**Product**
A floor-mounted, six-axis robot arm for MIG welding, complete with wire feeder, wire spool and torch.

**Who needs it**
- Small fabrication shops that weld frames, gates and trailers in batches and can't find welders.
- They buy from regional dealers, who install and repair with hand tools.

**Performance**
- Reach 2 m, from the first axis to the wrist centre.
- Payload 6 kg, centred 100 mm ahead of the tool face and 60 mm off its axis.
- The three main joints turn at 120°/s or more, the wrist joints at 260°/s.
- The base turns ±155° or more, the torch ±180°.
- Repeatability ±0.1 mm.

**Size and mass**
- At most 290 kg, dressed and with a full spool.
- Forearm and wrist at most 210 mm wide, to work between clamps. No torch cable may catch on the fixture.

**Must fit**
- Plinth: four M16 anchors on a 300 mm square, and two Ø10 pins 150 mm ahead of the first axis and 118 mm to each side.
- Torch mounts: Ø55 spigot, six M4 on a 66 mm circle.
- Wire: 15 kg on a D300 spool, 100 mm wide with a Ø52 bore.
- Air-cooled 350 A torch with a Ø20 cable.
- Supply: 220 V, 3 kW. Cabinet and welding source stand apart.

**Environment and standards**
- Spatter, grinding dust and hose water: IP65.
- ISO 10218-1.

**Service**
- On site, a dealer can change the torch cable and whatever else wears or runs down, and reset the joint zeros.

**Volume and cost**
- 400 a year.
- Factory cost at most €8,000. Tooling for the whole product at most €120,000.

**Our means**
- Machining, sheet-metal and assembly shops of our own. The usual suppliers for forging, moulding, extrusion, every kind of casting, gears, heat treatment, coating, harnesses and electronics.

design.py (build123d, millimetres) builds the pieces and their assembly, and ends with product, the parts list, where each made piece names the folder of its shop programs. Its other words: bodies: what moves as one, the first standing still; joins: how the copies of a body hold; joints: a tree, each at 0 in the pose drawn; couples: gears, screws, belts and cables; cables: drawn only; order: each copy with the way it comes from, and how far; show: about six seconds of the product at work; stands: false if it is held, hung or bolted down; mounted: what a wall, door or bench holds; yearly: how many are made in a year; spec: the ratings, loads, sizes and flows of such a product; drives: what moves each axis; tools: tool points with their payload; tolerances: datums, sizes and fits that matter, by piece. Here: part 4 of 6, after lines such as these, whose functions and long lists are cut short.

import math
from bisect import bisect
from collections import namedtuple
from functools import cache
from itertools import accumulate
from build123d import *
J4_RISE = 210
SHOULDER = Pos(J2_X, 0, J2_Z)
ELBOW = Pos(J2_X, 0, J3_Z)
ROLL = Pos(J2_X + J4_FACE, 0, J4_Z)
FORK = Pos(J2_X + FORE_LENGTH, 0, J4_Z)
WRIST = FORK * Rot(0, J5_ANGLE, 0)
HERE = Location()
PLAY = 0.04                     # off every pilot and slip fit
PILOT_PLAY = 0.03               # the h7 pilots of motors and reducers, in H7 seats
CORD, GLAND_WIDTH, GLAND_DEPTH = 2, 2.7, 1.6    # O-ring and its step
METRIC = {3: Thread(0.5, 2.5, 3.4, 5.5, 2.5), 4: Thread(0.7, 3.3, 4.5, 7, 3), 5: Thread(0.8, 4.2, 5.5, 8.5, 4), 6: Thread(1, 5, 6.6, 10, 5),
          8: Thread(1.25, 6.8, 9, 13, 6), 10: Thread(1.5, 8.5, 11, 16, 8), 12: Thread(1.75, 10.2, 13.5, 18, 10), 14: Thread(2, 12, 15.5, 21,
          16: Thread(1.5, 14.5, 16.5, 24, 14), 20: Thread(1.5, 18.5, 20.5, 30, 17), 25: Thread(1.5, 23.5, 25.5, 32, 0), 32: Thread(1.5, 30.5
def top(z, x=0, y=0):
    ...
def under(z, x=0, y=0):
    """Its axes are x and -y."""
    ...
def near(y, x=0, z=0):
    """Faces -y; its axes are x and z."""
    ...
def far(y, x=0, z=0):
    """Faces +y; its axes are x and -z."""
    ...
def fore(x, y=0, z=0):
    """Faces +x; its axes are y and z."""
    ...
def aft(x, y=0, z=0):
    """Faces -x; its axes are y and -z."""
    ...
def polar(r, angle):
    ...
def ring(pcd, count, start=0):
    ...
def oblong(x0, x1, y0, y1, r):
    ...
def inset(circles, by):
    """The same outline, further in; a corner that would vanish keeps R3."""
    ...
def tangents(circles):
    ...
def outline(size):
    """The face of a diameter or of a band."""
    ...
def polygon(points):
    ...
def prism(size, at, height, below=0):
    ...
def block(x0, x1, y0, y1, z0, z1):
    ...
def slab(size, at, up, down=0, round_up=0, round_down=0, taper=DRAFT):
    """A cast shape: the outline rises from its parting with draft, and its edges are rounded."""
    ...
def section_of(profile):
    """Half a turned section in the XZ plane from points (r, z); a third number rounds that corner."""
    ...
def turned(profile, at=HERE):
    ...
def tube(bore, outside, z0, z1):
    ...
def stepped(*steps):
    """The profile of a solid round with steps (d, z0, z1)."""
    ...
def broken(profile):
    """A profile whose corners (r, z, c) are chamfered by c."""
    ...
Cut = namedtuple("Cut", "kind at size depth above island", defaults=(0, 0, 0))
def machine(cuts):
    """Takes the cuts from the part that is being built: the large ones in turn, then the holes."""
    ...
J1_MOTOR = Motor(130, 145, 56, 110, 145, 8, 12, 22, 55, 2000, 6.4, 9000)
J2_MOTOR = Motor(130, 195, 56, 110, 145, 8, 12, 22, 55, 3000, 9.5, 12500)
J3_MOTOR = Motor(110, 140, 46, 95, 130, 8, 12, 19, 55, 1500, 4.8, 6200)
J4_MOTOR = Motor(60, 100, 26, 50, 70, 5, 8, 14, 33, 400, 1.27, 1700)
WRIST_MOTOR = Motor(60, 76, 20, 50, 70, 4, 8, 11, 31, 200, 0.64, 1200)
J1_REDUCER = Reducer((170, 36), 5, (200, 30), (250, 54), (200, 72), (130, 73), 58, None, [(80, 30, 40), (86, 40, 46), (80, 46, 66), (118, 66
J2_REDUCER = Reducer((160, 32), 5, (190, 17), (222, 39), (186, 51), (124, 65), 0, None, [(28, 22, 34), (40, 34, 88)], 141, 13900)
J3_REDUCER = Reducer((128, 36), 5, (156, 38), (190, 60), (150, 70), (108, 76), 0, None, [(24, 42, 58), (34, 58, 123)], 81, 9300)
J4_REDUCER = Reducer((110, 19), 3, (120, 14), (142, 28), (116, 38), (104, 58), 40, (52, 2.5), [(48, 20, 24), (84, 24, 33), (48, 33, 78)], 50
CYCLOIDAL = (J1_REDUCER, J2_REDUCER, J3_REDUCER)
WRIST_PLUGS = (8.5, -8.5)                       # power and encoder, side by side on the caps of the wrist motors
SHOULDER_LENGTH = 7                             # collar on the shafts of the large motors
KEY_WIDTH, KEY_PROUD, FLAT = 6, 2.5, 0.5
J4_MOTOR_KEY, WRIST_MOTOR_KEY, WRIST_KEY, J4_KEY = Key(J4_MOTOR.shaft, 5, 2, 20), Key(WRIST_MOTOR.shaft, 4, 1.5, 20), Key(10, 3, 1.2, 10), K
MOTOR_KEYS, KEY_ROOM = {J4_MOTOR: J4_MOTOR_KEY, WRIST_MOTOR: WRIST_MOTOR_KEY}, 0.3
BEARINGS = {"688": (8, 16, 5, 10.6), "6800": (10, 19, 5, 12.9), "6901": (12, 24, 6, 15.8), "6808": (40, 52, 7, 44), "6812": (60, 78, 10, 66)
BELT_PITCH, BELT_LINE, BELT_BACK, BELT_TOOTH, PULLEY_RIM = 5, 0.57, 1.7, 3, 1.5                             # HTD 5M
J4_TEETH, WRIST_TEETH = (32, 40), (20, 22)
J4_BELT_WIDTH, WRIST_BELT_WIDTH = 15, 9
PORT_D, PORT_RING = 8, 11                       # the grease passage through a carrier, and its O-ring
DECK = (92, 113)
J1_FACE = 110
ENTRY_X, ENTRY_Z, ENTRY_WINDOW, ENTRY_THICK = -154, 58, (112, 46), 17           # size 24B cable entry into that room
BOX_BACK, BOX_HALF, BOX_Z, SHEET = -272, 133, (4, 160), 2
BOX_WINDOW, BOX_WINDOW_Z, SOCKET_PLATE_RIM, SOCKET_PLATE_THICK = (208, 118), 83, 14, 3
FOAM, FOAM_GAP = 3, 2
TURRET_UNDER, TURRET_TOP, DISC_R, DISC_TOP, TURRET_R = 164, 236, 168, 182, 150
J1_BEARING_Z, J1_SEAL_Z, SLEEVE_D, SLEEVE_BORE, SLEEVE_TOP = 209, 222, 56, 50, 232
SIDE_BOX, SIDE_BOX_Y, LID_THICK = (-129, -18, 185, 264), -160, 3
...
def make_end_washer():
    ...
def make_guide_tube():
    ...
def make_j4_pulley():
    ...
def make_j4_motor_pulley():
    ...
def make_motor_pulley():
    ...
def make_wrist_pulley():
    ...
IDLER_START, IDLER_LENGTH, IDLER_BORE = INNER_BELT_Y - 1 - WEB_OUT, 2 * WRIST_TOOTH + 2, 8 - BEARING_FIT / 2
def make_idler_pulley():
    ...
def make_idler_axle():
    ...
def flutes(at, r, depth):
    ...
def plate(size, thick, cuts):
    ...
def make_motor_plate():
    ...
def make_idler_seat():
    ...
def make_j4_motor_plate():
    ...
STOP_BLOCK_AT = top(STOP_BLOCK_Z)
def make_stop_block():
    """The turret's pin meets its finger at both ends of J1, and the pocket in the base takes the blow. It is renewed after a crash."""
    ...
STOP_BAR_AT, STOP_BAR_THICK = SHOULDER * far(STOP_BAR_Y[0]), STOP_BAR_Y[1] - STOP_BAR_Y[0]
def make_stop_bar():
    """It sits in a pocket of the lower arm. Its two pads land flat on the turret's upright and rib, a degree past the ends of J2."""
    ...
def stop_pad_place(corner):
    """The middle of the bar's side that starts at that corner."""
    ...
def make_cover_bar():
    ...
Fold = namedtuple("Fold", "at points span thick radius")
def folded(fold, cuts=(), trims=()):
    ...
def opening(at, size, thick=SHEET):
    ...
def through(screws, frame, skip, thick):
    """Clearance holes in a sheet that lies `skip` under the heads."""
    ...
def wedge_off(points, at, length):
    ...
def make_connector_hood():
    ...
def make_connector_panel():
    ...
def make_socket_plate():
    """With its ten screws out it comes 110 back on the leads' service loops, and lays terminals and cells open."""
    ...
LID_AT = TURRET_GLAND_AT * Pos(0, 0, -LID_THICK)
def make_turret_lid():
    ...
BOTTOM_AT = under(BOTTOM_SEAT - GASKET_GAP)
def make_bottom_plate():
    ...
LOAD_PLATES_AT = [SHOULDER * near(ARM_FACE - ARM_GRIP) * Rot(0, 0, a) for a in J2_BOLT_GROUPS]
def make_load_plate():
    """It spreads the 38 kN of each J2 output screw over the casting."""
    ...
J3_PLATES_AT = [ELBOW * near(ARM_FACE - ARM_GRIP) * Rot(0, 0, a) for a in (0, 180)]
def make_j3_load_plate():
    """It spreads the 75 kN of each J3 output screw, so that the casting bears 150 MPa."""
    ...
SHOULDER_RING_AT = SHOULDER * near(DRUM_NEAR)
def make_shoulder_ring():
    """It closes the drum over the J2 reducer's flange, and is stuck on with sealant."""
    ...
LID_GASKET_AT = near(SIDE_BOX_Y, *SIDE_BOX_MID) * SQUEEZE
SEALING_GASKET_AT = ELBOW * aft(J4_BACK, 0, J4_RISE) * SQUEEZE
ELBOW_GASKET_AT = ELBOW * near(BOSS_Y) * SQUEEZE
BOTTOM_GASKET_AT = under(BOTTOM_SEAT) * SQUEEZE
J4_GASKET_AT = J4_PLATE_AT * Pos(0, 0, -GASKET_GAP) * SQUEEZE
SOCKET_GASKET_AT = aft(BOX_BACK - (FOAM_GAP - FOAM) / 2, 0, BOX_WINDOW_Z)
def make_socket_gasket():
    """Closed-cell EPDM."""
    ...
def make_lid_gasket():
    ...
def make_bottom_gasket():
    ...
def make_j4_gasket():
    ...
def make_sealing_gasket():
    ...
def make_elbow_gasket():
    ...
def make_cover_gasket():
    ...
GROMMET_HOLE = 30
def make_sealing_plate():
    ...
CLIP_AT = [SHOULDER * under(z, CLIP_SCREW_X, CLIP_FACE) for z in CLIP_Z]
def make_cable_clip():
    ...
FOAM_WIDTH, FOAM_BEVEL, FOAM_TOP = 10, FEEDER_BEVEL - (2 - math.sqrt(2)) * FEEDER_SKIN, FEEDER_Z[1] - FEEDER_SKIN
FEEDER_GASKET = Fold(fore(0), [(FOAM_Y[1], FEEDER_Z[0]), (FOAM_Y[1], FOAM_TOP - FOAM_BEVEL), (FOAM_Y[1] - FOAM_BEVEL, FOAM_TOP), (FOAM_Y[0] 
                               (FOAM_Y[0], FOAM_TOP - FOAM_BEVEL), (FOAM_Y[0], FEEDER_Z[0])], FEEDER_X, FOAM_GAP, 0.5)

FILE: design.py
def make_feeder_gasket():
    """Closed-cell EPDM, stuck into the cover and drawn as squeezed. It bears on the edges of the chassis all round, and on the ends of the cover bars."""
    return folded(FEEDER_GASKET, [c for screws in FEEDER_COVER_SCREWS for c in through(screws, ELBOW, FEEDER_SKIN, FOAM_GAP)],
                  [block(FEEDER_X[0] + FOAM_WIDTH, FEEDER_X[1] - FOAM_WIDTH, *FEEDER_Y, FEEDER_FLOOR + BAR, FEEDER_Z[1])])


POST_AT, SPOOL_PLATE_AT = near(POST_Y + POST_THICK), near(SPOOL_PLATE_Y)


def spool_post_cuts():
    return [*through(POST_SCREWS, POST_AT, 0, POST_THICK), *through(SPINDLE_SCREW, POST_AT, 0, POST_THICK), SPOOL_PLATE_SCREW.clear(POST_AT)[0]._replace(depth=POST_THICK + 0.5)]


def make_spool_post():
    return plate(oblong(SPOOL_X - POST_WIDTH / 2, SPOOL_X + POST_WIDTH / 2, *POST_Z, 4), POST_THICK, spool_post_cuts())


def spool_bolt_holes(frame):
    return [cut for screws in (SPINDLE_SCREW, SPOOL_PLATE_SCREW, CONDUIT_ARM_SCREWS) for cut in screws.clear(frame)]


def make_spool_plate():
    spare = [opening(top(SPOOL_PLATE_THICK, SPOOL_X + x, SPOOL_Z + z), METRIC[6].clear, SPOOL_PLATE_THICK) for x, z in SPOOL_SPARE_HOLES]
    return plate(oblong(*SPOOL_PLATE, 3), SPOOL_PLATE_THICK, [*spool_bolt_holes(SPOOL_PLATE_AT), *spare])


CONDUIT_ARM = Fold(HERE, [(-40, CONDUIT_ARM_Y), (CONDUIT_REACH, CONDUIT_ARM_Y), (CONDUIT_REACH, SPOOL_Y + SPOOL_WIDTH - 10)], (-CONDUIT_ARM_WIDTH / 2, CONDUIT_ARM_WIDTH / 2), CONDUIT_ARM_THICK, CONDUIT_ARM_THICK)


def make_conduit_arm():
    half = CONDUIT_ARM_WIDTH / 2
    tips = [wedge_off([(-41, s * (half + 1)), (-41, s * 24), (-8, s * (half + 1))], near(CONDUIT_ARM_Y + 2 * CONDUIT_ARM_THICK), 3 * CONDUIT_ARM_THICK) for s in (1, -1)]
    return folded(CONDUIT_ARM, [*spool_bolt_holes(CONDUIT_ARM_AT), opening(CONDUIT_ARM_AT.inverse() * CONDUIT_GUIDE_AT, METRIC[16].clear, CONDUIT_ARM_THICK)], tips)


def make_battery_board():
    """Backup cells for the six absolute encoders."""
    w, h = BOARD_SIZE
    pegs = [(x + dx, y + dy) for x, y in CELL_HOLDERS for dx, dy in HOLDER_PEGS]
    return plate(oblong(-w / 2, w / 2, -h / 2, h / 2, 3), BOARD_THICK, [opening(top(BOARD_THICK, *p), d, BOARD_THICK) for d, holes in ((3.2, BOARD_HOLES), (2.64, pegs)) for p in holes])


# ================================================================ bought parts, to their sizes
def hexagon(across, z0, z1):
    return Solid.extrude(polygon(ring(across / math.cos(math.radians(30)), 6)), (0, 0, z1 - z0)).moved(Pos(0, 0, z0))


def round_part(*steps, bore=0, less=(), more=(), cuts=()):
    with BuildPart() as part:
        revolve(section_of(stepped(*steps)), Axis.Z)
        for extra in more:
            add(extra)
        for hollow in [*less, *([prism(bore, HERE, 500, 500)] if bore else [])]:
            add(hollow, mode=Mode.SUBTRACT)
        machine(cuts)
    return part.part


@cache
def screw(norm, m, length):
    r, tip, key = m / 2, min(0.12 * m, 0.6), METRIC[m].key
    shank = [(0, -length), (r - tip, -length), (r, tip - length), (r, 0)]
    if norm == "ISO4762":
        head, high, deep = [(METRIC[m].head / 2, 0), (METRIC[m].head / 2, 0.9 * m), (METRIC[m].head / 2 - 0.09 * m, m)], m, 0.55 * m
    elif norm == "ISO7380":
        head, high, deep, key = [(0.95 * m, 0), (0.95 * m, 0.08 * m), (0.72 * m, 0.38 * m), (0.4 * m, 0.55 * m)], 0.55 * m, 0.33 * m, 0.625 * m
    else:
        head, high, deep, key = [], 0, 0.39 * min(length, 1.3 * m), m / 2
    with BuildPart() as part:
        revolve(section_of([*shank, *head, (0, high)]), Axis.Z)
        add(hexagon(key, high - deep, high), mode=Mode.SUBTRACT)
    return part.part


@cache
def dowel(d, length):
    return turned(broken([(0, 0), (d / 2, 0, 0.1 * d), (d / 2, length, 0.1 * d), (0, length)]))


@cache
def stud(m, length):
    return turned(broken([(0, 0), (m / 2, 0), (m / 2, length, 0.12 * m), (0, length)]))


@cache
def nut(m, across, high):
    with BuildPart() as part:
        add(hexagon(across, 0, high))
        Hole(m / 2)
    return part.part


@cache
def bearing(size):
    """Inner and outer ring."""
    bore, outside, width, land = BEARINGS[size]
    return turned(tube(bore, land, 0, width)), turned([(land / 2 + 0.05, 0.3), ((outside + land) / 4, 0.3), ((outside + land) / 4 + 0.3, 0), (outside / 2, 0), (outside / 2, width),
                                                       ((outside + land) / 4 + 0.3, width), ((outside + land) / 4, width - 0.3), (land / 2 + 0.05, width - 0.3)])


@cache
def o_ring(bore):
    return Solid.make_torus((bore + CORD) / 2, CORD / 2)


def motor_rooms(motor):
    """Bore of the case, and the z at which stator, brake and rear wall begin."""
    return motor.side - (14 if motor.side > 100 else 8), motor.flange + 2, motor.length - 0.3 * motor.side, motor.length - 5


def motor_holes(motor):
    return [Cut("drill", top(motor.flange, *p), METRIC[motor.m].clear, motor.flange + 0.5) for p in ring(motor.pcd, 4, 45)]


def motor_plug(motor, start, z, across=0):
    d = 0.22 * motor.side
    return turned(stepped((d, start, start + 0.1 * motor.side), (0.85 * d, start + 0.1 * motor.side, start + 0.14 * motor.side), (1.05 * d, start + 0.14 * motor.side, start + 0.25 * motor.side)), fore(0, across, z))


@cache
def motor_case(motor):
    half, notch = motor.side / 2, METRIC[motor.m].head / 2 + 1.5
    bore, start, _, end = motor_rooms(motor)
    square = oblong(-half, half, -half, half, motor.side / 14)
    with BuildPart() as case:
        extrude(outline(square), motor.length, dir=(0, 0, 1))
        add(prism(motor.pilot - PILOT_PLAY, HERE, 0, 5 if motor.side > 100 else 3))
        with PolarLocations(0, 4):
            add(prism([(motor.pcd / 2, 0, notch), (motor.pcd / 2 + 40, 0, notch + 28)], Rot(0, 0, 45) * Pos(0, 0, motor.flange), motor.length), mode=Mode.SUBTRACT)
            if motor.side > 100:
                add([block(half - 2, half + 1, y - 2, y + 2, motor.flange + 8, motor.length - 14) for y in range(-32, 33, 8) if y], mode=Mode.SUBTRACT)
        if motor is not WRIST_MOTOR:
            add(motor_plug(motor, half - 2, motor.length - 0.16 * motor.side))
        add(turned(stepped((motor.shaft + 6.1, -6, start), (bore, start, end), (motor.shaft + 0.1, end, motor.length))), mode=Mode.SUBTRACT)
        machine(motor_holes(motor))
    return case.part


@cache
def motor_stator(motor):
    bore, start, brake, _ = motor_rooms(motor)
    return turned(tube(round(0.58 * bore) + 1, bore, start, brake - 2))


@cache
def motor_brake(motor):
    bore, _, brake, end = motor_rooms(motor)
    return turned(tube(motor.shaft + 8, bore - 6, brake, end))


@cache
def motor_encoder(motor):
    half, end = 0.29 * motor.side, motor.length + motor.cap
    with BuildPart() as cap:
        add(slab(oblong(-half, half, -half, half, half / 4), top(motor.length), motor.cap, round_up=half / 10, taper=1))
        add([motor_plug(motor, half - 3, end - 0.14 * motor.side - 2, y) for y in (WRIST_PLUGS if motor is WRIST_MOTOR else [0])])
        add(prism(motor.shaft + 4, top(motor.length), motor.cap / 2), mode=Mode.SUBTRACT)
    return cap.part


def pinion_thread():
    return [Cut("tap", under(-J1_MOTOR.shaft_length), 6, 17)]


@cache
def motor_rotor(motor):
    bore, start, brake, end = motor_rooms(motor)
    r, tip = motor.shaft / 2, -motor.shaft_length
    large = motor.side > 100
    collar = -SHOULDER_LENGTH if large else 0
    steps = ((motor.shaft - PLAY / 2, tip, collar), (motor.shaft + 6, collar, start + 0.1), (round(0.58 * bore), start + 0.1, brake - 3), (motor.shaft + 6, brake - 3, end - 0.1), (motor.shaft, end - 0.1, motor.length + motor.cap / 2 - 1))
    if large:
        return round_part(*steps, more=[block(r - 3, r + KEY_PROUD, PLAY / 2 - KEY_WIDTH / 2, KEY_WIDTH / 2 - PLAY / 2, tip + 4, collar - 4)], cuts=pinion_thread())
    key = MOTOR_KEYS[motor]
    return round_part(*steps, more=[shaft_key(key, tip + 2 + key.length / 2)])


def grown(steps, by):
    """The room that a stepped round turns in."""
    with BuildPart() as room:
        add([prism(d + 2 * by, top(z0 - by), z1 - z0 + 2 * by) for d, z0, z1 in steps])
    return room.part


def output_steps(reducer):
    """The carrier of a cycloidal reducer stands out of the back of its case."""
    d, deep = reducer.output
    back = [(reducer.back[0], reducer.pilot[1] - 3, reducer.back[1])] if reducer in CYCLOIDAL else []
    return [(d - PILOT_PLAY, 0, deep - 4), (d + 3, deep - 4, deep - 1), (min(d, reducer.pilot[0] - 10), deep - 1, reducer.pilot[1] - 3), *back]


def reducer_case(reducer, cuts, grooves=()):
    parts = [reducer.front, reducer.flange, reducer.pilot, *([] if reducer in CYCLOIDAL else [reducer.back])]
    steps = [(d - PILOT_PLAY, z0, z1) for (d, z1), z0 in zip(parts, [reducer.proud] + [z for _, z in parts])]
    if steps[0][0] == steps[1][0]:
        steps[:2] = [(steps[0][0], steps[0][1], steps[1][2])]
    room = output_steps(reducer)[:3]
    mouth = [(room[2][0], room[2][2], reducer.pilot[1])] if reducer in CYCLOIDAL else reducer.input
    return round_part(*steps, less=[grown(room, 0.05), grown(mouth, 0.05), *grooves], cuts=cuts)


def reducer_output(reducer, cuts):
    recess = [prism(reducer.recess[0], HERE, reducer.recess[1])] if reducer.recess else []
    screw_room = [prism(14, top(reducer.input[0][1]), 1, 8)] if reducer in (J2_REDUCER, J3_REDUCER) else []
    return round_part(*output_steps(reducer), bore=reducer.bore, less=[grown(reducer.input, 0.05), *recess, *screw_room], cuts=cuts)


def grease_passage(port, frame):
    return Cut("drill", frame.inverse() * port * under(0), PORT_D, 80)


def input_gear(reducer, motor):
    """The reducer's input pinion, bored and keyed for its motor; a screw draws it against the collar of the shaft."""
    end = reducer.input[-1][2]
    start = end + SHOULDER_LENGTH - motor.shaft_length - 0.5
    return round_part(*reducer.input, bore=METRIC[6].clear, less=[prism(motor.shaft, top(start), 60), block(0, motor.shaft / 2 + KEY_PROUD + 0.3, -KEY_WIDTH / 2, KEY_WIDTH / 2, start + 2, end)])


def wave_generator(reducer, key):
    """The input shaft is keyed for its pulley; the hollow one has a flat for the set screw."""
    d, start, end = reducer.input[-1]
    flat = [block(-d, d, -d, FLAT - d / 2, end - key.length, end)] if reducer.bore else []
    return round_part(*reducer.input[:-1], (d - PLAY / 2, start, end), bore=reducer.bore, more=[shaft_key(key, end - 1 - key.length / 2)], less=flat)


def input_hub(reducer, cuts=()):
    return round_part(*reducer.input, bore=reducer.bore, cuts=cuts)


def lip_seal(bore, outside, width):
    wall = (outside - bore) / 8
    lip, heel, rim, back = bore / 2 - 0.2, bore / 2 + wall, outside / 2 - wall, width - 1.5 * wall
    return turned([(lip, 0.75 * wall), (heel, 0), (heel + wall / 2, back), (rim, back), (rim, 0), (outside / 2, 0), (outside / 2, width), (heel - wall / 2, width)])


def disc(bore, outside, high):
    return turned(tube(bore, outside, 0, high))


@cache
def panel_spacer():
    return round_part((5, -PANEL_SPACERS.length, 0), more=[hexagon(8, 0, PANEL_SPACER_LENGTH)], less=[prism(5, top(PANEL_SPACER_LENGTH), 1, 12)])


@cache
def earth_lug():
    return round_part((10, 0, 1), bore=5.3, more=[block(-2.5, 2.5, 3, 10, 0, 1), block(-2.5, 2.5, 9, 17, 0, 5)])


@cache
def nylon_nut(m):
    across, high, crown = {4: (7, 3.2, 5), 5: (8, 4.7, 6.2), 6: (10, 5.2, 7)}[m]
    return round_part((0.93 * across, 0, crown), bore=m, more=[hexagon(across, 0, high)])


def nylon_nuts(*patterns):
    return [behind(at, s.grip) * nylon_nut(s.m) for s in patterns for at in s.places]


@cache
def mitre_gear():
    """Module 1, 20 teeth; the apex is its origin."""
    cone, s = MITRE_TEETH / 2 * math.sqrt(2), math.sqrt(0.5)
    toe = 0.7
    tip, heel = ((MITRE_TEETH / 2 + k * s, MITRE_TEETH / 2 - k * s) for k in (1, -2.4))
    blank = [(4, toe * heel[1] - 0.4), (toe * heel[0], toe * heel[1] - 0.4), (toe * tip[0], toe * tip[1]), tip, heel, (MITRE_HUB / 2, heel[1] + 0.6), (MITRE_HUB / 2, MITRE_BACK - 1), (6.3, MITRE_BACK - 1), (6.3, MITRE_BACK), (4, MITRE_BACK)]
    flank_of_gap = [(0.46, -1.25), (0.57, -0.6), (0.83, 0), (1.06, 0.5), (1.42, 1.15)]
    rim = [(w, h) for w, h in flank_of_gap] + [(-w, h) for w, h in flank_of_gap[::-1]]
    gap = Solid.make_loft([Wire.make_polygon([(k * (cone + h) * s, k * w, k * (cone - h) * s) for w, h in rim]) for k in (0.6, 1.1)], ruled=True)
    with BuildPart() as gear:
        revolve(section_of(blank), Axis.Z)
        with PolarLocations(0, MITRE_TEETH, 180 / MITRE_TEETH):
            add(gap, mode=Mode.SUBTRACT)
        machine([mitre_pin_hole(MITRE_HUB)])
    return gear.part


Belt = namedtuple("Belt", "at centres teeth width")
J4_BELT = Belt(ELBOW * fore(J4_BELT_X, 0, J4_RISE), [(J4_MOTOR_Y, 0), (0, 0)], J4_TEETH, J4_BELT_WIDTH)
J5_BELT = Belt(FORK * near(OUTER_BELT_Y + WRIST_BELT_WIDTH), [(J5_MOTOR_X, MOTOR_Z), (0, 0)], WRIST_TEETH, WRIST_BELT_WIDTH)
J6_FIRST_BELT = Belt(FORK * near(-INNER_BELT_Y), [(J6_MOTOR_X, MOTOR_Z), IDLER_AT], WRIST_TEETH, WRIST_BELT_WIDTH)
J6_SECOND_BELT = Belt(FORK * near(-OUTER_BELT_Y), [IDLER_AT, (0, 0)], WRIST_TEETH, WRIST_BELT_WIDTH)


def belt_name(belt):
    length = 2 * math.dist(*belt.centres) + sum(belt.teeth) * BELT_PITCH / 2
    return f"toothed belt HTD 5M, {BELT_PITCH * round(length / BELT_PITCH)} long, {belt.width} wide"


def toothed_belt(belt):
    """Its teeth are drawn on the free spans only."""
    inside = [(*c, pulley_radius(n)) for c, n in zip(belt.centres, belt.teeth)]
    with BuildSketch() as side:
        add(outline(inset(inside, -BELT_BACK)))
        add(outline(inside), mode=Mode.SUBTRACT)
        for p, q in tangents(inside):
            way = (q - p).normalized()
            with Locations(*[p + way * s + Vector(-way.Y, way.X) * 0.2 for s in range(16, int((q - p).length) - 15, BELT_PITCH)]):
                Circle(BELT_TOOTH / 2)
    with BuildPart() as part:
        extrude(side.sketch, belt.width, dir=(0, 0, 1))
    return part.part


# A panel fitting: its thread points to -z, and its steps (d, z0, z1) stand above the panel.
Fitting = namedtuple("Fitting", "m inside bore steps")
WELD_SOCKET = Fitting(20, 22, 13, [(34, 0, 6), (28, 6, 17)])
WELD_GLAND = Fitting(25, 10, WELD_CABLE_D, [(31, 0, 4), (27, 4, 12)])
BREAKOUT_D, BREAKOUT_END = 28, -18
LEAD_GLAND = Fitting(20, 8, 15, [(26, 0, 4), (23, 4, 18)])
HOSE_FITTING = Fitting(32, 8, 25, [(39, 0, 5), (36, 5, 14)])
CONDUIT_GUIDE, CONDUIT_FITTING = Fitting(16, 14, 4, [(56, 0, 5), (48, 5, 8)]), Fitting(16, 14, 4, [(26, 0, 3), (22, 3, 16)])
GAS_VALVE, HOSE_BARB, VALVE_PORT = Fitting(12, 20, 4, [(20, 0, 24)]), 28, fore(15, 0, 12)
AIR_NIPPLE, GAS_INLET = Fitting(12, 12, 4, [(16, 0, 4), (10, 4, 18)]), Fitting(12, 12, 4, [(16, 0, 4), (13, 4, 9), (8, 9, 18)])
FEEDER_SOCKET = Fitting(16, 12, 0, [(20, 0, 4), (16, 4, 16)])
TORCH_SOCKET = Fitting(20, 24, 6, [(40, 0, 5), (30, 5, 14), (26, 14, 40)])
FEEDER_PLUG = Fitting(16, 12, 0, [(20, 0, 4), (17, 4, 12), (20, 12, 22), (17, 22, 26)])
# The wrist's power has an M16 coupling and its encoders an A-coded M12, so that neither plug goes on the other's socket
WRIST_SOCKET, ENCODER_SOCKET, WRIST_PLUG_OUTLET = Fitting(16, 10, 0, [(19, 0, 4), (16, 4, 14)]), Fitting(16, 10, 0, [(19, 0, 4), (12, 4, 14)]), (11, 33)
LOCK_NUTS = {12: (18, 6), 16: (24, 8), 20: (30, 10), 25: (32, 5)}


def bulkhead(fitting, *more):
    return round_part((fitting.m, -fitting.inside, 0), *fitting.steps, bore=fitting.bore, more=more)


def gas_valve():
    """Its coil stands on top. The welding line feeds it at the side port; the barb is a second inlet, with a non-return valve."""
    ridges = [p for k in range(3) for p in ((3.3, 6 * k), (4.5, 6 * k + 5), (3.3, 6 * k + 5))]
    barb = turned([(0, 0), *ridges, (3.3, HOSE_BARB - 8), (5.5, HOSE_BARB - 2), (5.5, HOSE_BARB + 1), (0, HOSE_BARB + 1)], top(-GAS_VALVE.inside - HOSE_BARB))
    return bulkhead(GAS_VALVE, prism(20, far(7, 0, 13), 26), prism(9, VALVE_PORT, 0, 8), barb)


def lock_nut(m):
    return nut(m, *LOCK_NUTS[m])


def behind(at, wall):
    return at * under(-wall)


def grommet(hole, wall, bore, flange, high):
    return round_part((hole + 4, -wall - 2, -wall), (hole, -wall, 0), (flange, 0, high), bore=bore)


def access_plug():
    return round_part((ACCESS_D + 1.5, -ROOM_WALL - 2, -ROOM_WALL), (ACCESS_D, -ROOM_WALL, 0), (ACCESS_D + 4, 0, 2), less=[prism(ACCESS_D - 5, HERE, 0, ROOM_WALL + 2)])


def wrist_plug(socket):
    """Its coupling nut goes over that socket, and its leads leave toward the J4 axis."""
    (out, high), (thread, start, end) = WRIST_PLUG_OUTLET, socket.steps[-1]
    return round_part((thread + 3, start, 22), (min(thread + 1, 15), 22, high + 6), more=[prism(12, fore(0, 0, high), out)], less=[prism(thread, HERE, end)])


# Contacts (x, y, d) of six modules: 6 of 70 A, 3 of 40 A and 24 of 10 A; and of the 42-pole signal insert
POWER_PINS = [*((x, y, 6) for x in (-37, -22, -7) for y in (-7, 7)), *((7, y, 4) for y in (-9, 0, 9)), *((x + dx, y, 1.6) for x in (22, 37) for dx in (-4, 0, 4) for y in (-9, -3, 3, 9))]
SIGNAL_PINS = [(7 * i, 4.5 * j - 11.25, 1.6) for i in range(-3, 4) for j in range(6)]


def heavy_socket(socket, pins):
    """A panel housing with its insert."""
    flange, body = socket.length / 2, socket.window / 2 - 1
    with BuildPart() as part:
        add([prism(oblong(-flange, flange, -21.5, 21.5, 3), HERE, 4), prism(oblong(-body - 4, body + 4, -20, 20, 4), HERE, 18), prism(oblong(-body, body, -17, 17, 2), HERE, 0, 24)])
        add(prism(oblong(-body, body, -16, 16, 2), top(8), 11), mode=Mode.SUBTRACT)
        add([prism(d, top(8, x, y), 7) for x, y, d in pins])
        machine([Cut("drill", top(4, *p), METRIC[4].clear, 4.5) for p in socket.holes])
    return part.part


# What passes J1: diameter, and place in the entry frame, in the sleeve, and in the hose or on the welding line's breakout
Lead = namedtuple("Lead", "d entry sleeve hose", defaults=(None,))
WELD_LINE = Lead(14, (44, -12), (-9.5, -10.5), (-3, 5))          # 50 mm2
FEEDER_LEAD, GAS_LINE, AIR_LINE = Lead(7, (26, -12), (-12.5, 1.5), (-7, -7)), Lead(6, (34, 12), (-19.5, -2), (2, -9)), Lead(4, (46, 12), (-2, -20), (9, -2))
J1_POWER, J1_SIGNAL, J2_POWER, J2_SIGNAL = Lead(11, (-32, 12), (-8, 15)), Lead(6, (-32, -12), (-18.5, 6.5)), Lead(13, (-47, 12), (6, 15)), Lead(6, (-47, -12), (-5, 4.5))
J3_POWER, J3_SIGNAL = Lead(8, (-6, 12), (16, -9), polar(7.5, 202)), Lead(5, (-8, -12), (10.5, 2.5), polar(9, 256))
J4_POWER, J4_SIGNAL = Lead(7, (5, 12), (6, -5.5), polar(8, 345)), Lead(5, (2, -12), (2, 3.5), polar(9, 296))
WRIST_POWER, WRIST_SIGNAL, ARM_EARTH = Lead(9, (-18, 12), (7, -16.5), polar(7, 60)), Lead(7, (-20, -12), (19, 1.5), polar(8, 135)), Lead(4, (14, 12), (17, 10.5), (0, -1))
TORCH_LEADS, SEALED_LEADS = (WELD_LINE, FEEDER_LEAD, GAS_LINE, AIR_LINE), (J3_POWER, J3_SIGNAL, J4_POWER, J4_SIGNAL, WRIST_POWER, WRIST_SIGNAL)
LEADS = (*TORCH_LEADS, J1_POWER, J1_SIGNAL, J2_POWER, J2_SIGNAL, *SEALED_LEADS, ARM_EARTH)
LOOP_R = 46                                     # of the loop that each lead makes under the deck
WRIST_LEAD_D, WRIST_LEAD_R, WRIST_LEADS = 5, 14.5, (235, 205, 305, 335)       # their angles in the forearm's bush: power and encoder of J5, and of J6


def entry_frame():
    return plate(oblong(-73.5, 73.5, -29, 29, 4), ENTRY_THICK, [*ENTRY_SCREWS.clear(ENTRY_AT), *[opening(top(ENTRY_THICK, lead.entry[0], -lead.entry[1]), lead.d, ENTRY_THICK) for lead in LEADS]])

def lead_clamp():
    return plate(clamp_outline(), CLAMP_THICK, [*CLAMP_SCREWS.clear(top(CLAMP_Z)), *[opening(top(CLAMP_THICK, *lead.sleeve), lead.d, CLAMP_THICK) for lead in LEADS]])


def hose_seal():
    """It lies in the hose fitting's thread end, and is drawn as the fitting squeezes it."""
    start, length = -HOSE_FITTING.inside, 12
    return round_part((HOSE_FITTING.bore + 4, start - 2, start), (HOSE_FITTING.bore, start, start + length), less=[prism(lead.d, top(start, *lead.hose), length, 2) for lead in SEALED_LEADS])


def lead_bush():
    wall = ROOM_BACK - FOREARM_BACK + 4
    return round_part((FOREARM_BORE + 4, -wall - 2, -wall), (FOREARM_BORE, -wall, 0), (FOREARM_BORE + 4, 0, 2), bore=TORCH_CABLE_D, less=[prism(WRIST_LEAD_D, Pos(*polar(WRIST_LEAD_R, a)), 3, wall + 3) for a in WRIST_LEADS])


def hose_holder():
    (x, z), (sx, sz) = HOSE_START, HOSE_HOLDER_SCREW
    with BuildPart() as holder:
        add([prism(18, HERE, 8), prism([(0, 0, 9), (x - sx, sz - z, 15)], top(2), 6), prism(HOSE_D + 8, top(2, x - sx, sz - z), 14)])
        machine([Cut("drill", top(16, x - sx, sz - z), HOSE_D + 0.5, 16), Cut("drill", top(8), METRIC[6].clear, 8.5)])
    return holder.part


def wire_drive():
    """Four-roll drive plate with its gear motor, on a foot that lies on the insulator."""
    with BuildPart() as drive:
        add(prism(oblong(BAR_X[0] - 9, BAR_X[1] + 9, -33, 33, 4), top(DRIVE_Z), DRIVE_FOOT))
        add(prism(oblong(-120, 30, DRIVE_Z + 2, J4_RISE + 52, 8), near(20), 12))
        for x in (-70, -20):
            for z in (-16, 16):
                add(turned(stepped((12, 0, 2), (30, 2, 14), (12, 14, 22)), near(8, x, J4_RISE + z)))
            add([block(x - 18, x + 18, -6, 9, J4_RISE + 33, J4_RISE + 43), turned(stepped((8, 0, 22), (18, 22, 44)), top(J4_RISE + 42, x, 1))])
        for x in (-118, 6):
            add(block(x, x + 22, -8, 9, J4_RISE - 8, J4_RISE + 8))
        add([prism(76, far(19, -45, J4_RISE), 32), turned(stepped((26, 0, 50), (54, 50, 138)), aft(-45, 35, J4_RISE + 36))])
        machine([opening(top(DRIVE_Z + DRIVE_FOOT, *p), BUSH_D + 0.3, DRIVE_FOOT) for p in FEEDER_SPOTS])
    return drive.part


def spool_spindle_thread():
    return SPINDLE_SCREW.tapped(SPOOL_AT)


SPOOL_END = SPOOL_Y + SPOOL_WIDTH
HUB_THREAD, HUB_NUT, COIL_D = 48, 10, 260
SPINDLE = [(44, SPINDLE_START, GUARD_Y[0]), (36, GUARD_Y[0], GUARD_Y[0] + 2), (60, GUARD_Y[0] + 2, SPOOL_Y - 7), (28, SPOOL_Y - 7, SPOOL_END - 12), (38, SPOOL_END - 12, SPOOL_END - 4)]


def spool_hub():
    return round_part((110, SPOOL_Y - 6.9, SPOOL_Y), (SPOOL_BORE - 0.2, SPOOL_Y, SPOOL_END - 2), (HUB_THREAD, SPOOL_END - 2, SPOOL_END + HUB_NUT), less=[grown(SPINDLE, 0.05)])


def spool_reel():
    r = SPOOL_D / 2
    with BuildPart() as reel:
        revolve(section_of([(80, 2), (r, 2), (r, 6), (84, 6), (84, SPOOL_WIDTH - 6), (r, SPOOL_WIDTH - 6), (r, SPOOL_WIDTH - 2), (80, SPOOL_WIDTH - 2)]), Axis.Z)
        add(turned(tube(SPOOL_BORE, SPOOL_BORE + 8, 0, SPOOL_WIDTH)))
        with PolarLocations(0, 6, 30):
            add(block(SPOOL_BORE / 2 + 2, 82, -2, 2, 0, SPOOL_WIDTH))
        with PolarLocations(0, 24):
            add([block(82, r - 1, -1, 1, z, z + 2.5) for z in (0, SPOOL_WIDTH - 2.5)])
    return reel.part


def spool_guard(lid):
    r, (back, front), rim = GUARD_D / 2, GUARD_Y, GUARD_Y[1] - 40
    if lid:
        return turned([(r - 1.5, rim), (r, rim), (r, front, 12), (0, front), (0, front - 2), (r - 2, front - 2, 10), (r - 2, rim + 10), (r - 1, rim + 9), (r - 1, rim + 5), (r - 1.9, rim + 5)])
    with BuildPart() as guard:
        revolve(section_of([(18, back), (r, back, 12), (r, rim), (r - 2, rim), (r - 2, rim + 5.05), (r - 1.3, rim + 5.05), (r - 2.3, rim + 9), (r - 3.6, rim + 9), (r - 3.6, rim - 1),
                            (r - 2, rim - 4), (r - 2, back + 2, 10), (18, back + 2)]), Axis.Z)
        wire_way = polygon([(x, 0, SPOOL_Y + SPOOL_WIDTH / 2 + z) for x, z in ((r - 6, -14), (r + 2, -14), (r + 2, 5), (r - 6, 5))])
        add(Solid.revolve(wire_way, 24, Axis.Z).moved(Rot(0, 0, -CONDUIT_ANGLE - 4)), mode=Mode.SUBTRACT)
    return guard.part


def sensor_cuts():
    return [*[cut for screws in SENSOR_SCREWS for cut in screws.tapped(WRIST * fore(0))], SENSOR_DOWEL.pressed(WRIST * fore(0)), *flutes(top(ADAPTER_END + 8), 49, 8), Cut("drill", aft(-48, 0, 180), 3, 4, 1)]


def collision_sensor():
    return lathe_part([(12, SENSOR_BACK), (40 - PLAY / 2, SENSOR_BACK), (40 - PLAY / 2, ADAPTER_END), (48, ADAPTER_END), (48, 188), (46.5, 189), (48, 190), (48, 203, 6), (31, 224),
                       (31, SENSOR_END - 2), (29, SENSOR_END), (12, SENSOR_END)], sensor_cuts())


NECK_KEY = (5, 2.5, 20)                         # width, height and length of the key that clocks the neck


def neck_holder_threads():
    return [Cut("thread", s.seen(WRIST * fore(0))[0], 5, 17) for s in NECK_SCREWS]


def neck_holder():
    with BuildPart() as holder:
        revolve(section_of([(NECK_D / 2, SENSOR_END), (25.5, SENSOR_END), (25.5, 266), (17, HOLDER_END), (NECK_D / 2, HOLDER_END)]), Axis.Z)
        add(block(-NECK_KEY[0] / 2, NECK_KEY[0] / 2, -NECK_D / 2 - NECK_KEY[1] - 0.3, 0, HOLDER_END - NECK_KEY[2] - 1, HOLDER_END), mode=Mode.SUBTRACT)
        machine(neck_holder_threads())
    return holder.part


def torch_neck():
    back = NECK_RADIUS * math.tan(math.radians(NECK_BEND / 2))
    way = Vector(math.cos(math.radians(NECK_BEND)), 0, -math.sin(math.radians(NECK_BEND)))
    corner = Vector(NECK_CORNER, 0, 0)
    with BuildPart() as neck:
        with BuildLine():
            first = Line((SENSOR_END, 0, 0), corner - Vector(back, 0, 0))
            bend = TangentArc(first @ 1, corner + way * back, tangent=(1, 0, 0))
            Line(bend @ 1, corner + way * NECK_END)
        with BuildSketch(Plane.YZ.offset(SENSOR_END)):
            Circle(NECK_D / 2 - PLAY / 2)
            Circle(4, mode=Mode.SUBTRACT)
        sweep()
        add(turned(tube(NECK_D - 2, 34, HOLDER_END, HOLDER_END + 2), fore(0)))
        add(block(HOLDER_END - NECK_KEY[2], HOLDER_END + 1, (PLAY - NECK_KEY[0]) / 2, (NECK_KEY[0] - PLAY) / 2, -NECK_D / 2 - NECK_KEY[1], 2 - NECK_D / 2))
        add(turned(tube(NECK_D - 2, NECK_D + 2, NECK_END - 16, NECK_END), WRIST.inverse() * NOZZLE_AT))
    return neck.part


# ================================================================ the robot
J1_CASE_HOLES, J1_HUB_HOLES = J1_CASE_SCREWS.clear(J1_AT), J1_GEAR_SCREWS.tapped(J1_AT)
J2_CASE_HOLES = J2_CASE_SCREWS.tapped(J2_AT, J2_REDUCER.flange[1] - J2_REDUCER.front[1])
J3_CASE_HOLES = [*J3_CASE_SCREWS.clear(J3_AT), *[Cut("drill", top(J3_REDUCER.flange[1], x, -z), 6, J3_CASE_SCREWS.grip + 0.5) for x, z in (J3_ZERO, *(polar(87.5, a) for a in (0, 135, 180, 315)))]]
J1_OUTPUT_HOLES, J2_OUTPUT_HOLES, J3_OUTPUT_HOLES = ([*screws.tapped(at), pin.pressed(at), grease_passage(port, at)] for screws, pin, port, at in zip(
    (J1_CARRIER_SCREWS, J2_OUTPUT_SCREWS, J3_OUTPUT_SCREWS), (J1_DOWEL, J2_DOWEL, J3_DOWEL), PORTS_AT, (J1_AT, J2_AT, J3_AT)))
J4_CASE_HOLES, J4_OUTPUT_HOLES = J4_CASE_SCREWS.clear(J4_AT), [*J4_OUTPUT_SCREWS.tapped(J4_AT), J4_DOWEL.slipped(J4_AT)]
J5_CASE_HOLES, J5_OUTPUT_HOLES = J5_CASE_SCREWS.clear(J5_AT), [*J5_OUTPUT_SCREWS.tapped(J5_AT), J5_DOWEL.slipped(J5_AT)]
J6_RING_GROOVE = turned(tube(J6_RING + 0.1, J6_RING + 8, J6_FACE - J6_RING_X - GLAND_WIDTH / 2, J6_FACE - J6_RING_X + GLAND_WIDTH / 2))
J6_CASE_HOLES, J6_OUTPUT_HOLES = [*J6_CASE_SCREWS.sunk(J6_AT, 5), *J6_CASE_SCREWS.clear(J6_AT)], FLANGE_SCREWS.tapped(J6_AT)
FOOT_HOLES = [Cut("tap", under(0), 4, 10)]
WRIST_MOTORS_AT = [J5_MOTOR_AT, J6_MOTOR_AT]
J1_BEARING_AT, J4_BEARING_AT, J5_BEARING_AT = top(J1_BEARING_Z), ELBOW * fore(J4_BEARING_X, 0, J4_RISE), FORK * far(-FOREARM_HALF)
JOURNAL_BEARINGS_AT = [JOURNAL_AT * Pos(0, 0, z) for z in (5, 14)]
COUNTER_BEARINGS_AT = [COUNTER_AT * Pos(0, 0, x) for x in COUNTER_BEARING_X]
IDLER_PULLEY_AT = IDLER_SEAT_AT * Pos(0, 0, IDLER_START)
IDLER_BEARINGS_AT = [IDLER_PULLEY_AT * Pos(0, 0, z) for z in (0, 16)]
IN_STEP = Pos(0, 0, -GLAND_DEPTH / 2)
ELBOW_GLANDS_AT = [ELBOW * far(ELBOW_GLAND_Y, x, z) for x, z in ELBOW_GLANDS]
HOSE_HOLDER_AT = HOSE_HOLDER_SCREWS.seen(HERE, HOSE_HOLDER_SCREWS.grip)[0]
REAR_GROMMET_AT, FRONT_GROMMET_AT = SEALING_PLATE_AT * Pos(0, 0, SEALING_PLATE_THICK), FORK * fore(ROOM_FRONT + ROOM_WALL)
LEAD_BUSH_AT = FORK * fore(ROOM_BACK)
STUDS_AT = [EARTH_AT, FEEDER_EARTH_AT]
EARTH_SCREWS = [BASE_EARTH_SCREW, ARM_EARTH_SCREW]
# The lugs on the panel's stud (two), the feeder's stud, the base and the lower arm; each lies on bare metal under a serrated washer
LUGS_AT = [EARTH_AT * Pos(0, 0, SHEET) * Rot(0, 0, 180), EARTH_AT * Pos(0, 0, SHEET + 1) * Rot(0, 0, -45), FEEDER_EARTH_AT * Pos(0, 0, SHEET) * Rot(0, 0, 180), *(s.seen(HERE, s.grip)[0] for s in EARTH_SCREWS)]
TORCH_AT = WRIST * fore(0)
NOZZLE_START, NOZZLE_SEAM, WIRE_END = NECK_END + 26, NECK_END + 48, NOZZLE_END + 13


def fitted(*patterns):
    return [copy for screws in patterns for copy in screws.copies()]


if __name__ == "__main__":
    foot, standoff = round_part((18, 0, 26), cuts=FOOT_HOLES), disc(3, 4.2, STANDOFF)
    load_plate, j3_load_plate, stop_pad = make_load_plate(), make_j3_load_plate(), prism(oblong(-STOP_PAD[0] / 2, STOP_PAD[0] / 2, -STOP_PAD[1] / 2, STOP_PAD[1] / 2, 2), HERE, STOP_PAD[2])
    insulating_bush = round_part((14, 0, BUSH_RIM), (BUSH_D, BUSH_RIM, BUSH_RIM + BRACKET_SHEET - 0.3), bore=6.2)
    motor_plate, motor_pulley, wrist_pulley = make_motor_plate(), make_motor_pulley(), make_wrist_pulley()
    cable_clip, cover_bar, cover_gasket = make_cable_clip(), make_cover_bar(), make_cover_gasket()
    lead_gland, air_nipple = bulkhead(LEAD_GLAND), bulkhead(AIR_NIPPLE)
    assembly = Compound(children=[
        HERE * make_base(),  # Base-1
        HERE * make_connector_hood(),  # Connector hood-1
        HERE * make_connector_panel(),  # Connector panel-1
        *fitted(PANEL_SCREWS),  # Panel screw
        *[at * stud(3, 8) for at in HOOD_STUDS_AT],  # Hood stud
        *[behind(at, SOCKET_PLATE_SCREWS.grip) * round_part((5.4, -0.9, 0), (7.9, 0, 2), bore=4) for at in SOCKET_PLATE_SCREWS.places],  # Socket plate nut
        SOCKET_GASKET_AT * make_socket_gasket(),  # Socket gasket-1
        SOCKET_PLATE_AT * make_socket_plate(),  # Socket plate-1
        *fitted(SOCKET_PLATE_SCREWS),  # Socket plate screw
        POWER_SOCKET.at * heavy_socket(POWER_SOCKET, POWER_PINS),  # Motor socket-1
        SIGNAL_SOCKET.at * heavy_socket(SIGNAL_SOCKET, SIGNAL_PINS),  # Signal socket-1
        *fitted(*SOCKET_SCREWS),  # Socket screw
        *nylon_nuts(*SOCKET_SCREWS),  # Socket lock nut
        *[at * panel_spacer() for at in PANEL_SPACERS.places],  # Panel spacer
        *[at * stud(5, 16) for at in STUDS_AT],  # Earth stud
        *[at * earth_lug() for at in LUGS_AT],  # Earth lug
        *[at * Pos(0, 0, 1) * disc(5.3, 10, 1) for at in LUGS_AT[1:]],  # Earth lock washer
        *[at * Pos(0, 0, 2) * nut(5, 8, 4.7) for at in LUGS_AT[1:3]],  # Earth nut
        *fitted(*EARTH_SCREWS),  # Earth screw
        WELD_SOCKET_AT * bulkhead(WELD_SOCKET),  # Welding socket-1
        *[behind(at, wall) * lock_nut(20) for at, wall in ((WELD_SOCKET_AT, SOCKET_PLATE_THICK), (TORCH_SOCKET_AT, SHEET))],  # Socket nut
        FEEDER_SOCKET_AT * bulkhead(FEEDER_SOCKET),  # Feeder socket-1
        GAS_INLET_AT * bulkhead(GAS_INLET),  # Gas inlet-1
        *[STANDOFFS_AT * Pos(*p) * standoff for p in BOARD_HOLES],  # Standoff
        BOARD_AT * make_battery_board(),  # Battery board-1
        *fitted(BOARD_SCREWS),  # Board screw
        ENTRY_AT * entry_frame(),  # Entry frame-1
        *fitted(ENTRY_SCREWS),  # Entry frame screw
        BOTTOM_GASKET_AT * make_bottom_gasket(),  # Bottom gasket-1
        BOTTOM_AT * make_bottom_plate(),  # Bottom plate-1
        *fitted(BOTTOM_SCREWS),  # Bottom screw
        STOP_BLOCK_AT * make_stop_block(),  # Stop block-1
        *fitted(STOP_BLOCK_SCREWS),  # Stop block screw
        top(TURRET_UNDER, STOP_R) * dowel(*STOP_PIN),  # Stop pin-1
        *fitted(J1_DRAIN),  # Drain plug
        *[at * IN_STEP * o_ring(PORT_RING) for at in PORTS_AT],  # Port O-ring
        *[pin.copy() for pin in (J1_DOWEL, J2_DOWEL, J3_DOWEL)],  # Reducer dowel
        top(DECK[0] - 4) * make_sleeve_bush(),  # Sleeve bush-1
        top(J1_FACE - 4) * make_cable_sleeve(),  # Cable sleeve-1
        J1_AT * IN_STEP * o_ring(SLEEVE_RING),  # Sleeve O-ring-1

        J1_AT * reducer_output(J1_REDUCER, J1_OUTPUT_HOLES),  # J1 reducer carrier-1
        J1_AT * reducer_case(J1_REDUCER, J1_CASE_HOLES),  # J1 reducer case-1
        J1_AT * input_hub(J1_REDUCER, J1_HUB_HOLES),  # J1 reducer input-1
        *fitted(J1_CARRIER_SCREWS),  # J1 carrier screw
        *fitted(J1_CASE_SCREWS),  # J1 case screw
        J1_GEAR_AT * make_centre_gear(),  # Centre gear-1
        *fitted(J1_GEAR_SCREWS),  # Centre gear screw
        J1_BEARING_AT * bearing("6814")[0],  # J1 bearing inner-1
        J1_BEARING_AT * bearing("6814")[1],  # J1 bearing outer-1
        top(J1_SEAL_Z) * lip_seal(SLEEVE_D, 72, 8),  # J1 seal-1
        under(TURRET_UNDER) * IN_STEP * o_ring(J1_REDUCER.pilot[0]),  # J1 reducer O-ring-1
        HERE * make_turret(),  # Turret-1
        J1_MOTOR_AT * motor_case(J1_MOTOR),  # J1 motor case-1
        J1_MOTOR_AT * motor_stator(J1_MOTOR),  # J1 motor stator-1
        J1_MOTOR_AT * motor_brake(J1_MOTOR),  # J1 motor brake-1
        J1_MOTOR_AT * motor_encoder(J1_MOTOR),  # J1 motor encoder-1
        J1_ROTOR_AT * motor_rotor(J1_MOTOR),  # J1 motor rotor-1
        *[at * IN_STEP * o_ring(J1_MOTOR.pilot) for at in (J1_MOTOR_AT, J2_MOTOR_AT)],  # Motor O-ring
        J1_PINION_AT * make_j1_pinion(),  # J1 pinion-1
        J1_PINION_AT * Pos(0, 0, PINION_RECESS - 4) * make_end_washer(),  # End washer-1
        *fitted(J1_PINION_SCREW),  # Pinion screw
        *fitted(J1_MOTOR_SCREWS, J2_MOTOR_SCREWS, J3_MOTOR_SCREWS),  # Motor screw
        *fitted(J1_FILL, J2_FILL, J2_DRAIN, J3_FILL, J3_DRAIN),  # Grease plug
        top(CLAMP_Z) * lead_clamp(),  # Lead clamp-1
        *fitted(CLAMP_SCREWS),  # Lead clamp screw
        LID_GASKET_AT * make_lid_gasket(),  # Lid gasket-1
        LID_AT * make_turret_lid(),  # Turret lid-1
        *fitted(LID_SCREWS),  # Lid screw
        TURRET_GLAND_AT * bulkhead(WELD_GLAND),  # Welding line gland-1
        behind(TURRET_GLAND_AT, LID_THICK) * lock_nut(25),  # Gland nut-1
        TURRET_GLAND_AT * round_part((BREAKOUT_D, BREAKOUT_END, -WELD_GLAND.inside), (WELD_CABLE_D, -WELD_GLAND.inside, WELD_GLAND.steps[-1][2])),  # Line breakout-1
        HOSE_HOLDER_AT * hose_holder(),  # Hose holder-1
        *fitted(HOSE_HOLDER_SCREWS),  # Hose holder screw

        J2_AT * reducer_case(J2_REDUCER, J2_CASE_HOLES),  # J2 reducer case-1
        J2_AT * reducer_output(J2_REDUCER, J2_OUTPUT_HOLES),  # J2 reducer carrier-1
        J2_AT * Rot(0, 0, 90) * input_gear(J2_REDUCER, J2_MOTOR),  # J2 reducer input-1
        *fitted(J2_GEAR_SCREW),  # J2 gear screw
        SHOULDER * near(ARM_FACE + J2_REDUCER.flange[1]) * IN_STEP * o_ring(J2_REDUCER.pilot[0]),  # J2 reducer O-ring-1
        *fitted(J2_CASE_SCREWS),  # J2 case screw
        SHOULDER_RING_AT * make_shoulder_ring(),  # Shoulder ring-1
        J2_MOTOR_AT * motor_case(J2_MOTOR),  # J2 motor case-1
        J2_MOTOR_AT * motor_stator(J2_MOTOR),  # J2 motor stator-1
        J2_MOTOR_AT * motor_brake(J2_MOTOR),  # J2 motor brake-1
        J2_MOTOR_AT * motor_encoder(J2_MOTOR),  # J2 motor encoder-1
        J2_MOTOR_AT * motor_rotor(J2_MOTOR),  # J2 motor rotor-1
        SHOULDER * make_lower_arm(),  # Lower arm-1
        *[at * load_plate for at in LOAD_PLATES_AT],  # Load plate
        *fitted(J2_OUTPUT_SCREWS),  # J2 output screw
        STOP_BAR_AT * make_stop_bar(),  # Stop bar-1
        *fitted(STOP_BAR_SCREWS),  # Stop bar screw
        *[stop_pad_place(corner) * stop_pad for corner in (1, 5)],  # Stop pad
        *[at * cable_clip for at in CLIP_AT],  # Cable clip
        *fitted(CLIP_SCREWS),  # Clip screw

        J3_AT * reducer_output(J3_REDUCER, J3_OUTPUT_HOLES),  # J3 reducer carrier-1
        J3_AT * reducer_case(J3_REDUCER, J3_CASE_HOLES),  # J3 reducer case-1
        J3_AT * input_gear(J3_REDUCER, J3_MOTOR),  # J3 reducer input-1
        *fitted(J3_GEAR_SCREW),  # J3 gear screw
        ELBOW * near(J3_SEAT) * IN_STEP * o_ring(J3_REDUCER.pilot[0]),  # J3 reducer O-ring-1
        *[at * j3_load_plate for at in J3_PLATES_AT],  # J3 load plate
        *fitted(J3_OUTPUT_SCREWS),  # J3 output screw
        *fitted(J3_CASE_SCREWS),  # J3 case screw
        ELBOW * make_elbow_housing(),  # Elbow housing-1
        J3_MOTOR_AT * motor_case(J3_MOTOR),  # J3 motor case-1

        J3_MOTOR_AT * motor_stator(J3_MOTOR),  # J3 motor stator-1
        J3_MOTOR_AT * motor_brake(J3_MOTOR),  # J3 motor brake-1
        J3_MOTOR_AT * motor_encoder(J3_MOTOR),  # J3 motor encoder-1
        J3_MOTOR_AT * motor_rotor(J3_MOTOR),  # J3 motor rotor-1
        J3_MOTOR_AT * IN_STEP * o_ring(J3_MOTOR.pilot),  # J3 motor O-ring-1
        ELBOW_GASKET_AT * make_elbow_gasket(),  # Elbow gasket-1
        ELBOW * make_elbow_cover(),  # Elbow cover-1
        *fitted(ELBOW_COVER_SCREWS),  # Elbow cover screw
        HOSE_FITTING_AT * bulkhead(HOSE_FITTING),  # Hose fitting-1
        HOSE_FITTING_AT * hose_seal(),  # Hose seal-1
        *[at * lead_gland for at in ELBOW_GLANDS_AT],  # Lead gland

        J4_AT * reducer_case(J4_REDUCER, J4_CASE_HOLES),  # J4 reducer case-1
        J4_AT * reducer_output(J4_REDUCER, J4_OUTPUT_HOLES),  # J4 reducer output-1
        J4_AT * Rot(0, 0, 180) * wave_generator(J4_REDUCER, J4_KEY),  # J4 reducer input-1
        *fitted(J4_CASE_SCREWS),  # J4 case screw
        J4_BEARING_AT * bearing("6812")[0],  # J4 bearing inner-1
        J4_BEARING_AT * bearing("6812")[1],  # J4 bearing outer-1
        J4_PULLEY_AT * make_j4_pulley(),  # J4 pulley-1
        *fitted(J4_PULLEY_SET),  # J4 pulley set screw
        WRIST_SOCKETS_AT[0] * bulkhead(WRIST_SOCKET),  # Wrist socket-1
        WRIST_SOCKETS_AT[0] * wrist_plug(WRIST_SOCKET),  # Wrist plug-1
        WRIST_SOCKETS_AT[1] * bulkhead(ENCODER_SOCKET),  # Encoder socket-1
        WRIST_SOCKETS_AT[1] * wrist_plug(ENCODER_SOCKET),  # Encoder plug-1
        J4_GASKET_AT * make_j4_gasket(),  # J4 gasket-1
        J4_PLATE_AT * make_j4_motor_plate(),  # J4 motor plate-1
        *fitted(J4_PLATE_SCREWS),  # J4 plate screw
        *fitted(JACK_SCREW),  # Jack screw
        JACK_SCREW.seen(HERE, JACK_SCREW.grip)[0] * nut(4, 7, 3.2),  # Jack nut-1
        J4_MOTOR_AT * motor_case(J4_MOTOR),  # J4 motor case-1
        J4_MOTOR_AT * motor_stator(J4_MOTOR),  # J4 motor stator-1
        J4_MOTOR_AT * motor_brake(J4_MOTOR),  # J4 motor brake-1
        J4_MOTOR_AT * motor_encoder(J4_MOTOR),  # J4 motor encoder-1
        J4_MOTOR_AT * motor_rotor(J4_MOTOR),  # J4 motor rotor-1
        *fitted(J4_MOTOR_SCREWS),  # J4 motor screw
        J4_MOTOR_PULLEY_AT * make_j4_motor_pulley(),  # J4 motor pulley-1
        *fitted(J4_MOTOR_PULLEY_SET),  # J4 motor set screw
        J4_BELT.at * toothed_belt(J4_BELT),  # J4 belt-1
        SEALING_GASKET_AT * make_sealing_gasket(),  # Sealing gasket-1
        SEALING_PLATE_AT * make_sealing_plate(),  # Sealing plate-1
        *fitted(SEALING_SCREWS),  # Sealing plate screw
        REAR_GROMMET_AT * grommet(GROMMET_HOLE, SEALING_PLATE_THICK, TORCH_CABLE_D, 70, 4),  # Rear grommet-1
        J4_AT * make_guide_tube(),  # Guide tube-1
        ROLL * make_extension(),  # Extension-1
        *[at * disc(6.4, 11, SEAT_WASHER) for at in J4_OUTPUT_SCREWS.seen(HERE, SEAT_WASHER)],  # J4 output washer
        *fitted(J4_OUTPUT_SCREWS),  # J4 output screw
        *fitted(BLANKING_SCREW),  # Blanking screw

        FORK * make_forearm(),  # Forearm-1
        *[at * disc(8.4, 16, SEAT_WASHER) for at in FOREARM_SCREWS.seen(HERE, SEAT_WASHER)],  # Forearm washer
        *fitted(FOREARM_SCREWS),  # Forearm screw
        *[pin.copy() for pin in (J4_DOWEL, FOREARM_DOWEL)],  # Forearm dowel
        LEAD_BUSH_AT * lead_bush(),  # Lead bush-1
        FRONT_GROMMET_AT * grommet(GROMMET_HOLE, ROOM_WALL, TORCH_CABLE_D, 34, 2),  # Front grommet-1
        *[FRONT_GROMMET_AT * Pos(*p) * access_plug() for p in FOREARM_SPOTS],  # Access plug
        *[at * motor_plate for at in (J5_PLATE_AT, J6_PLATE_AT)],  # Motor plate
        *fitted(*PLATE_SCREWS, IDLER_SEAT_SCREWS),  # Plate screw
        *[at * motor_case(WRIST_MOTOR) for at in WRIST_MOTORS_AT],  # Wrist motor case
        *[at * motor_stator(WRIST_MOTOR) for at in WRIST_MOTORS_AT],  # Wrist motor stator
        *[at * motor_brake(WRIST_MOTOR) for at in WRIST_MOTORS_AT],  # Wrist motor brake
        *[at * motor_encoder(WRIST_MOTOR) for at in WRIST_MOTORS_AT],  # Wrist motor encoder
        *[at * motor_rotor(WRIST_MOTOR) for at in WRIST_MOTORS_AT],  # Wrist motor rotor
        *fitted(*WRIST_MOTOR_SCREWS),  # Wrist motor screw
        *[at * motor_pulley for at in (J5_MOTOR_PULLEY_AT, J6_MOTOR_PULLEY_AT)],  # Motor pulley
        *fitted(*WRIST_MOTOR_PULLEY_SETS),  # Motor pulley set screw
        *[at * wrist_pulley for at in (J5_PULLEY_AT, J6_PULLEY_AT)],  # Wrist pulley
        *fitted(*WRIST_PULLEY_SETS),  # Wrist pulley set screw
        J5_BELT.at * toothed_belt(J5_BELT),  # J5 belt-1
        J6_FIRST_BELT.at * toothed_belt(J6_FIRST_BELT),  # J6 first belt-1
        J6_SECOND_BELT.at * toothed_belt(J6_SECOND_BELT),  # J6 second belt-1
        IDLER_SEAT_AT * make_idler_seat(),  # Idler seat-1
        IDLER_SEAT_AT * make_idler_axle(),  # Idler axle-1
        IDLER_PULLEY_AT * make_idler_pulley(),  # Idler pulley-1
        *[at * bearing("688")[0] for at in IDLER_BEARINGS_AT],  # Idler bearing inner
        *[at * bearing("688")[1] for at in IDLER_BEARINGS_AT],  # Idler bearing outer
        IDLER_SEAT_AT * Pos(0, 0, AXLE_END) * disc(4.3, 9, WASHER),  # Idler washer-1
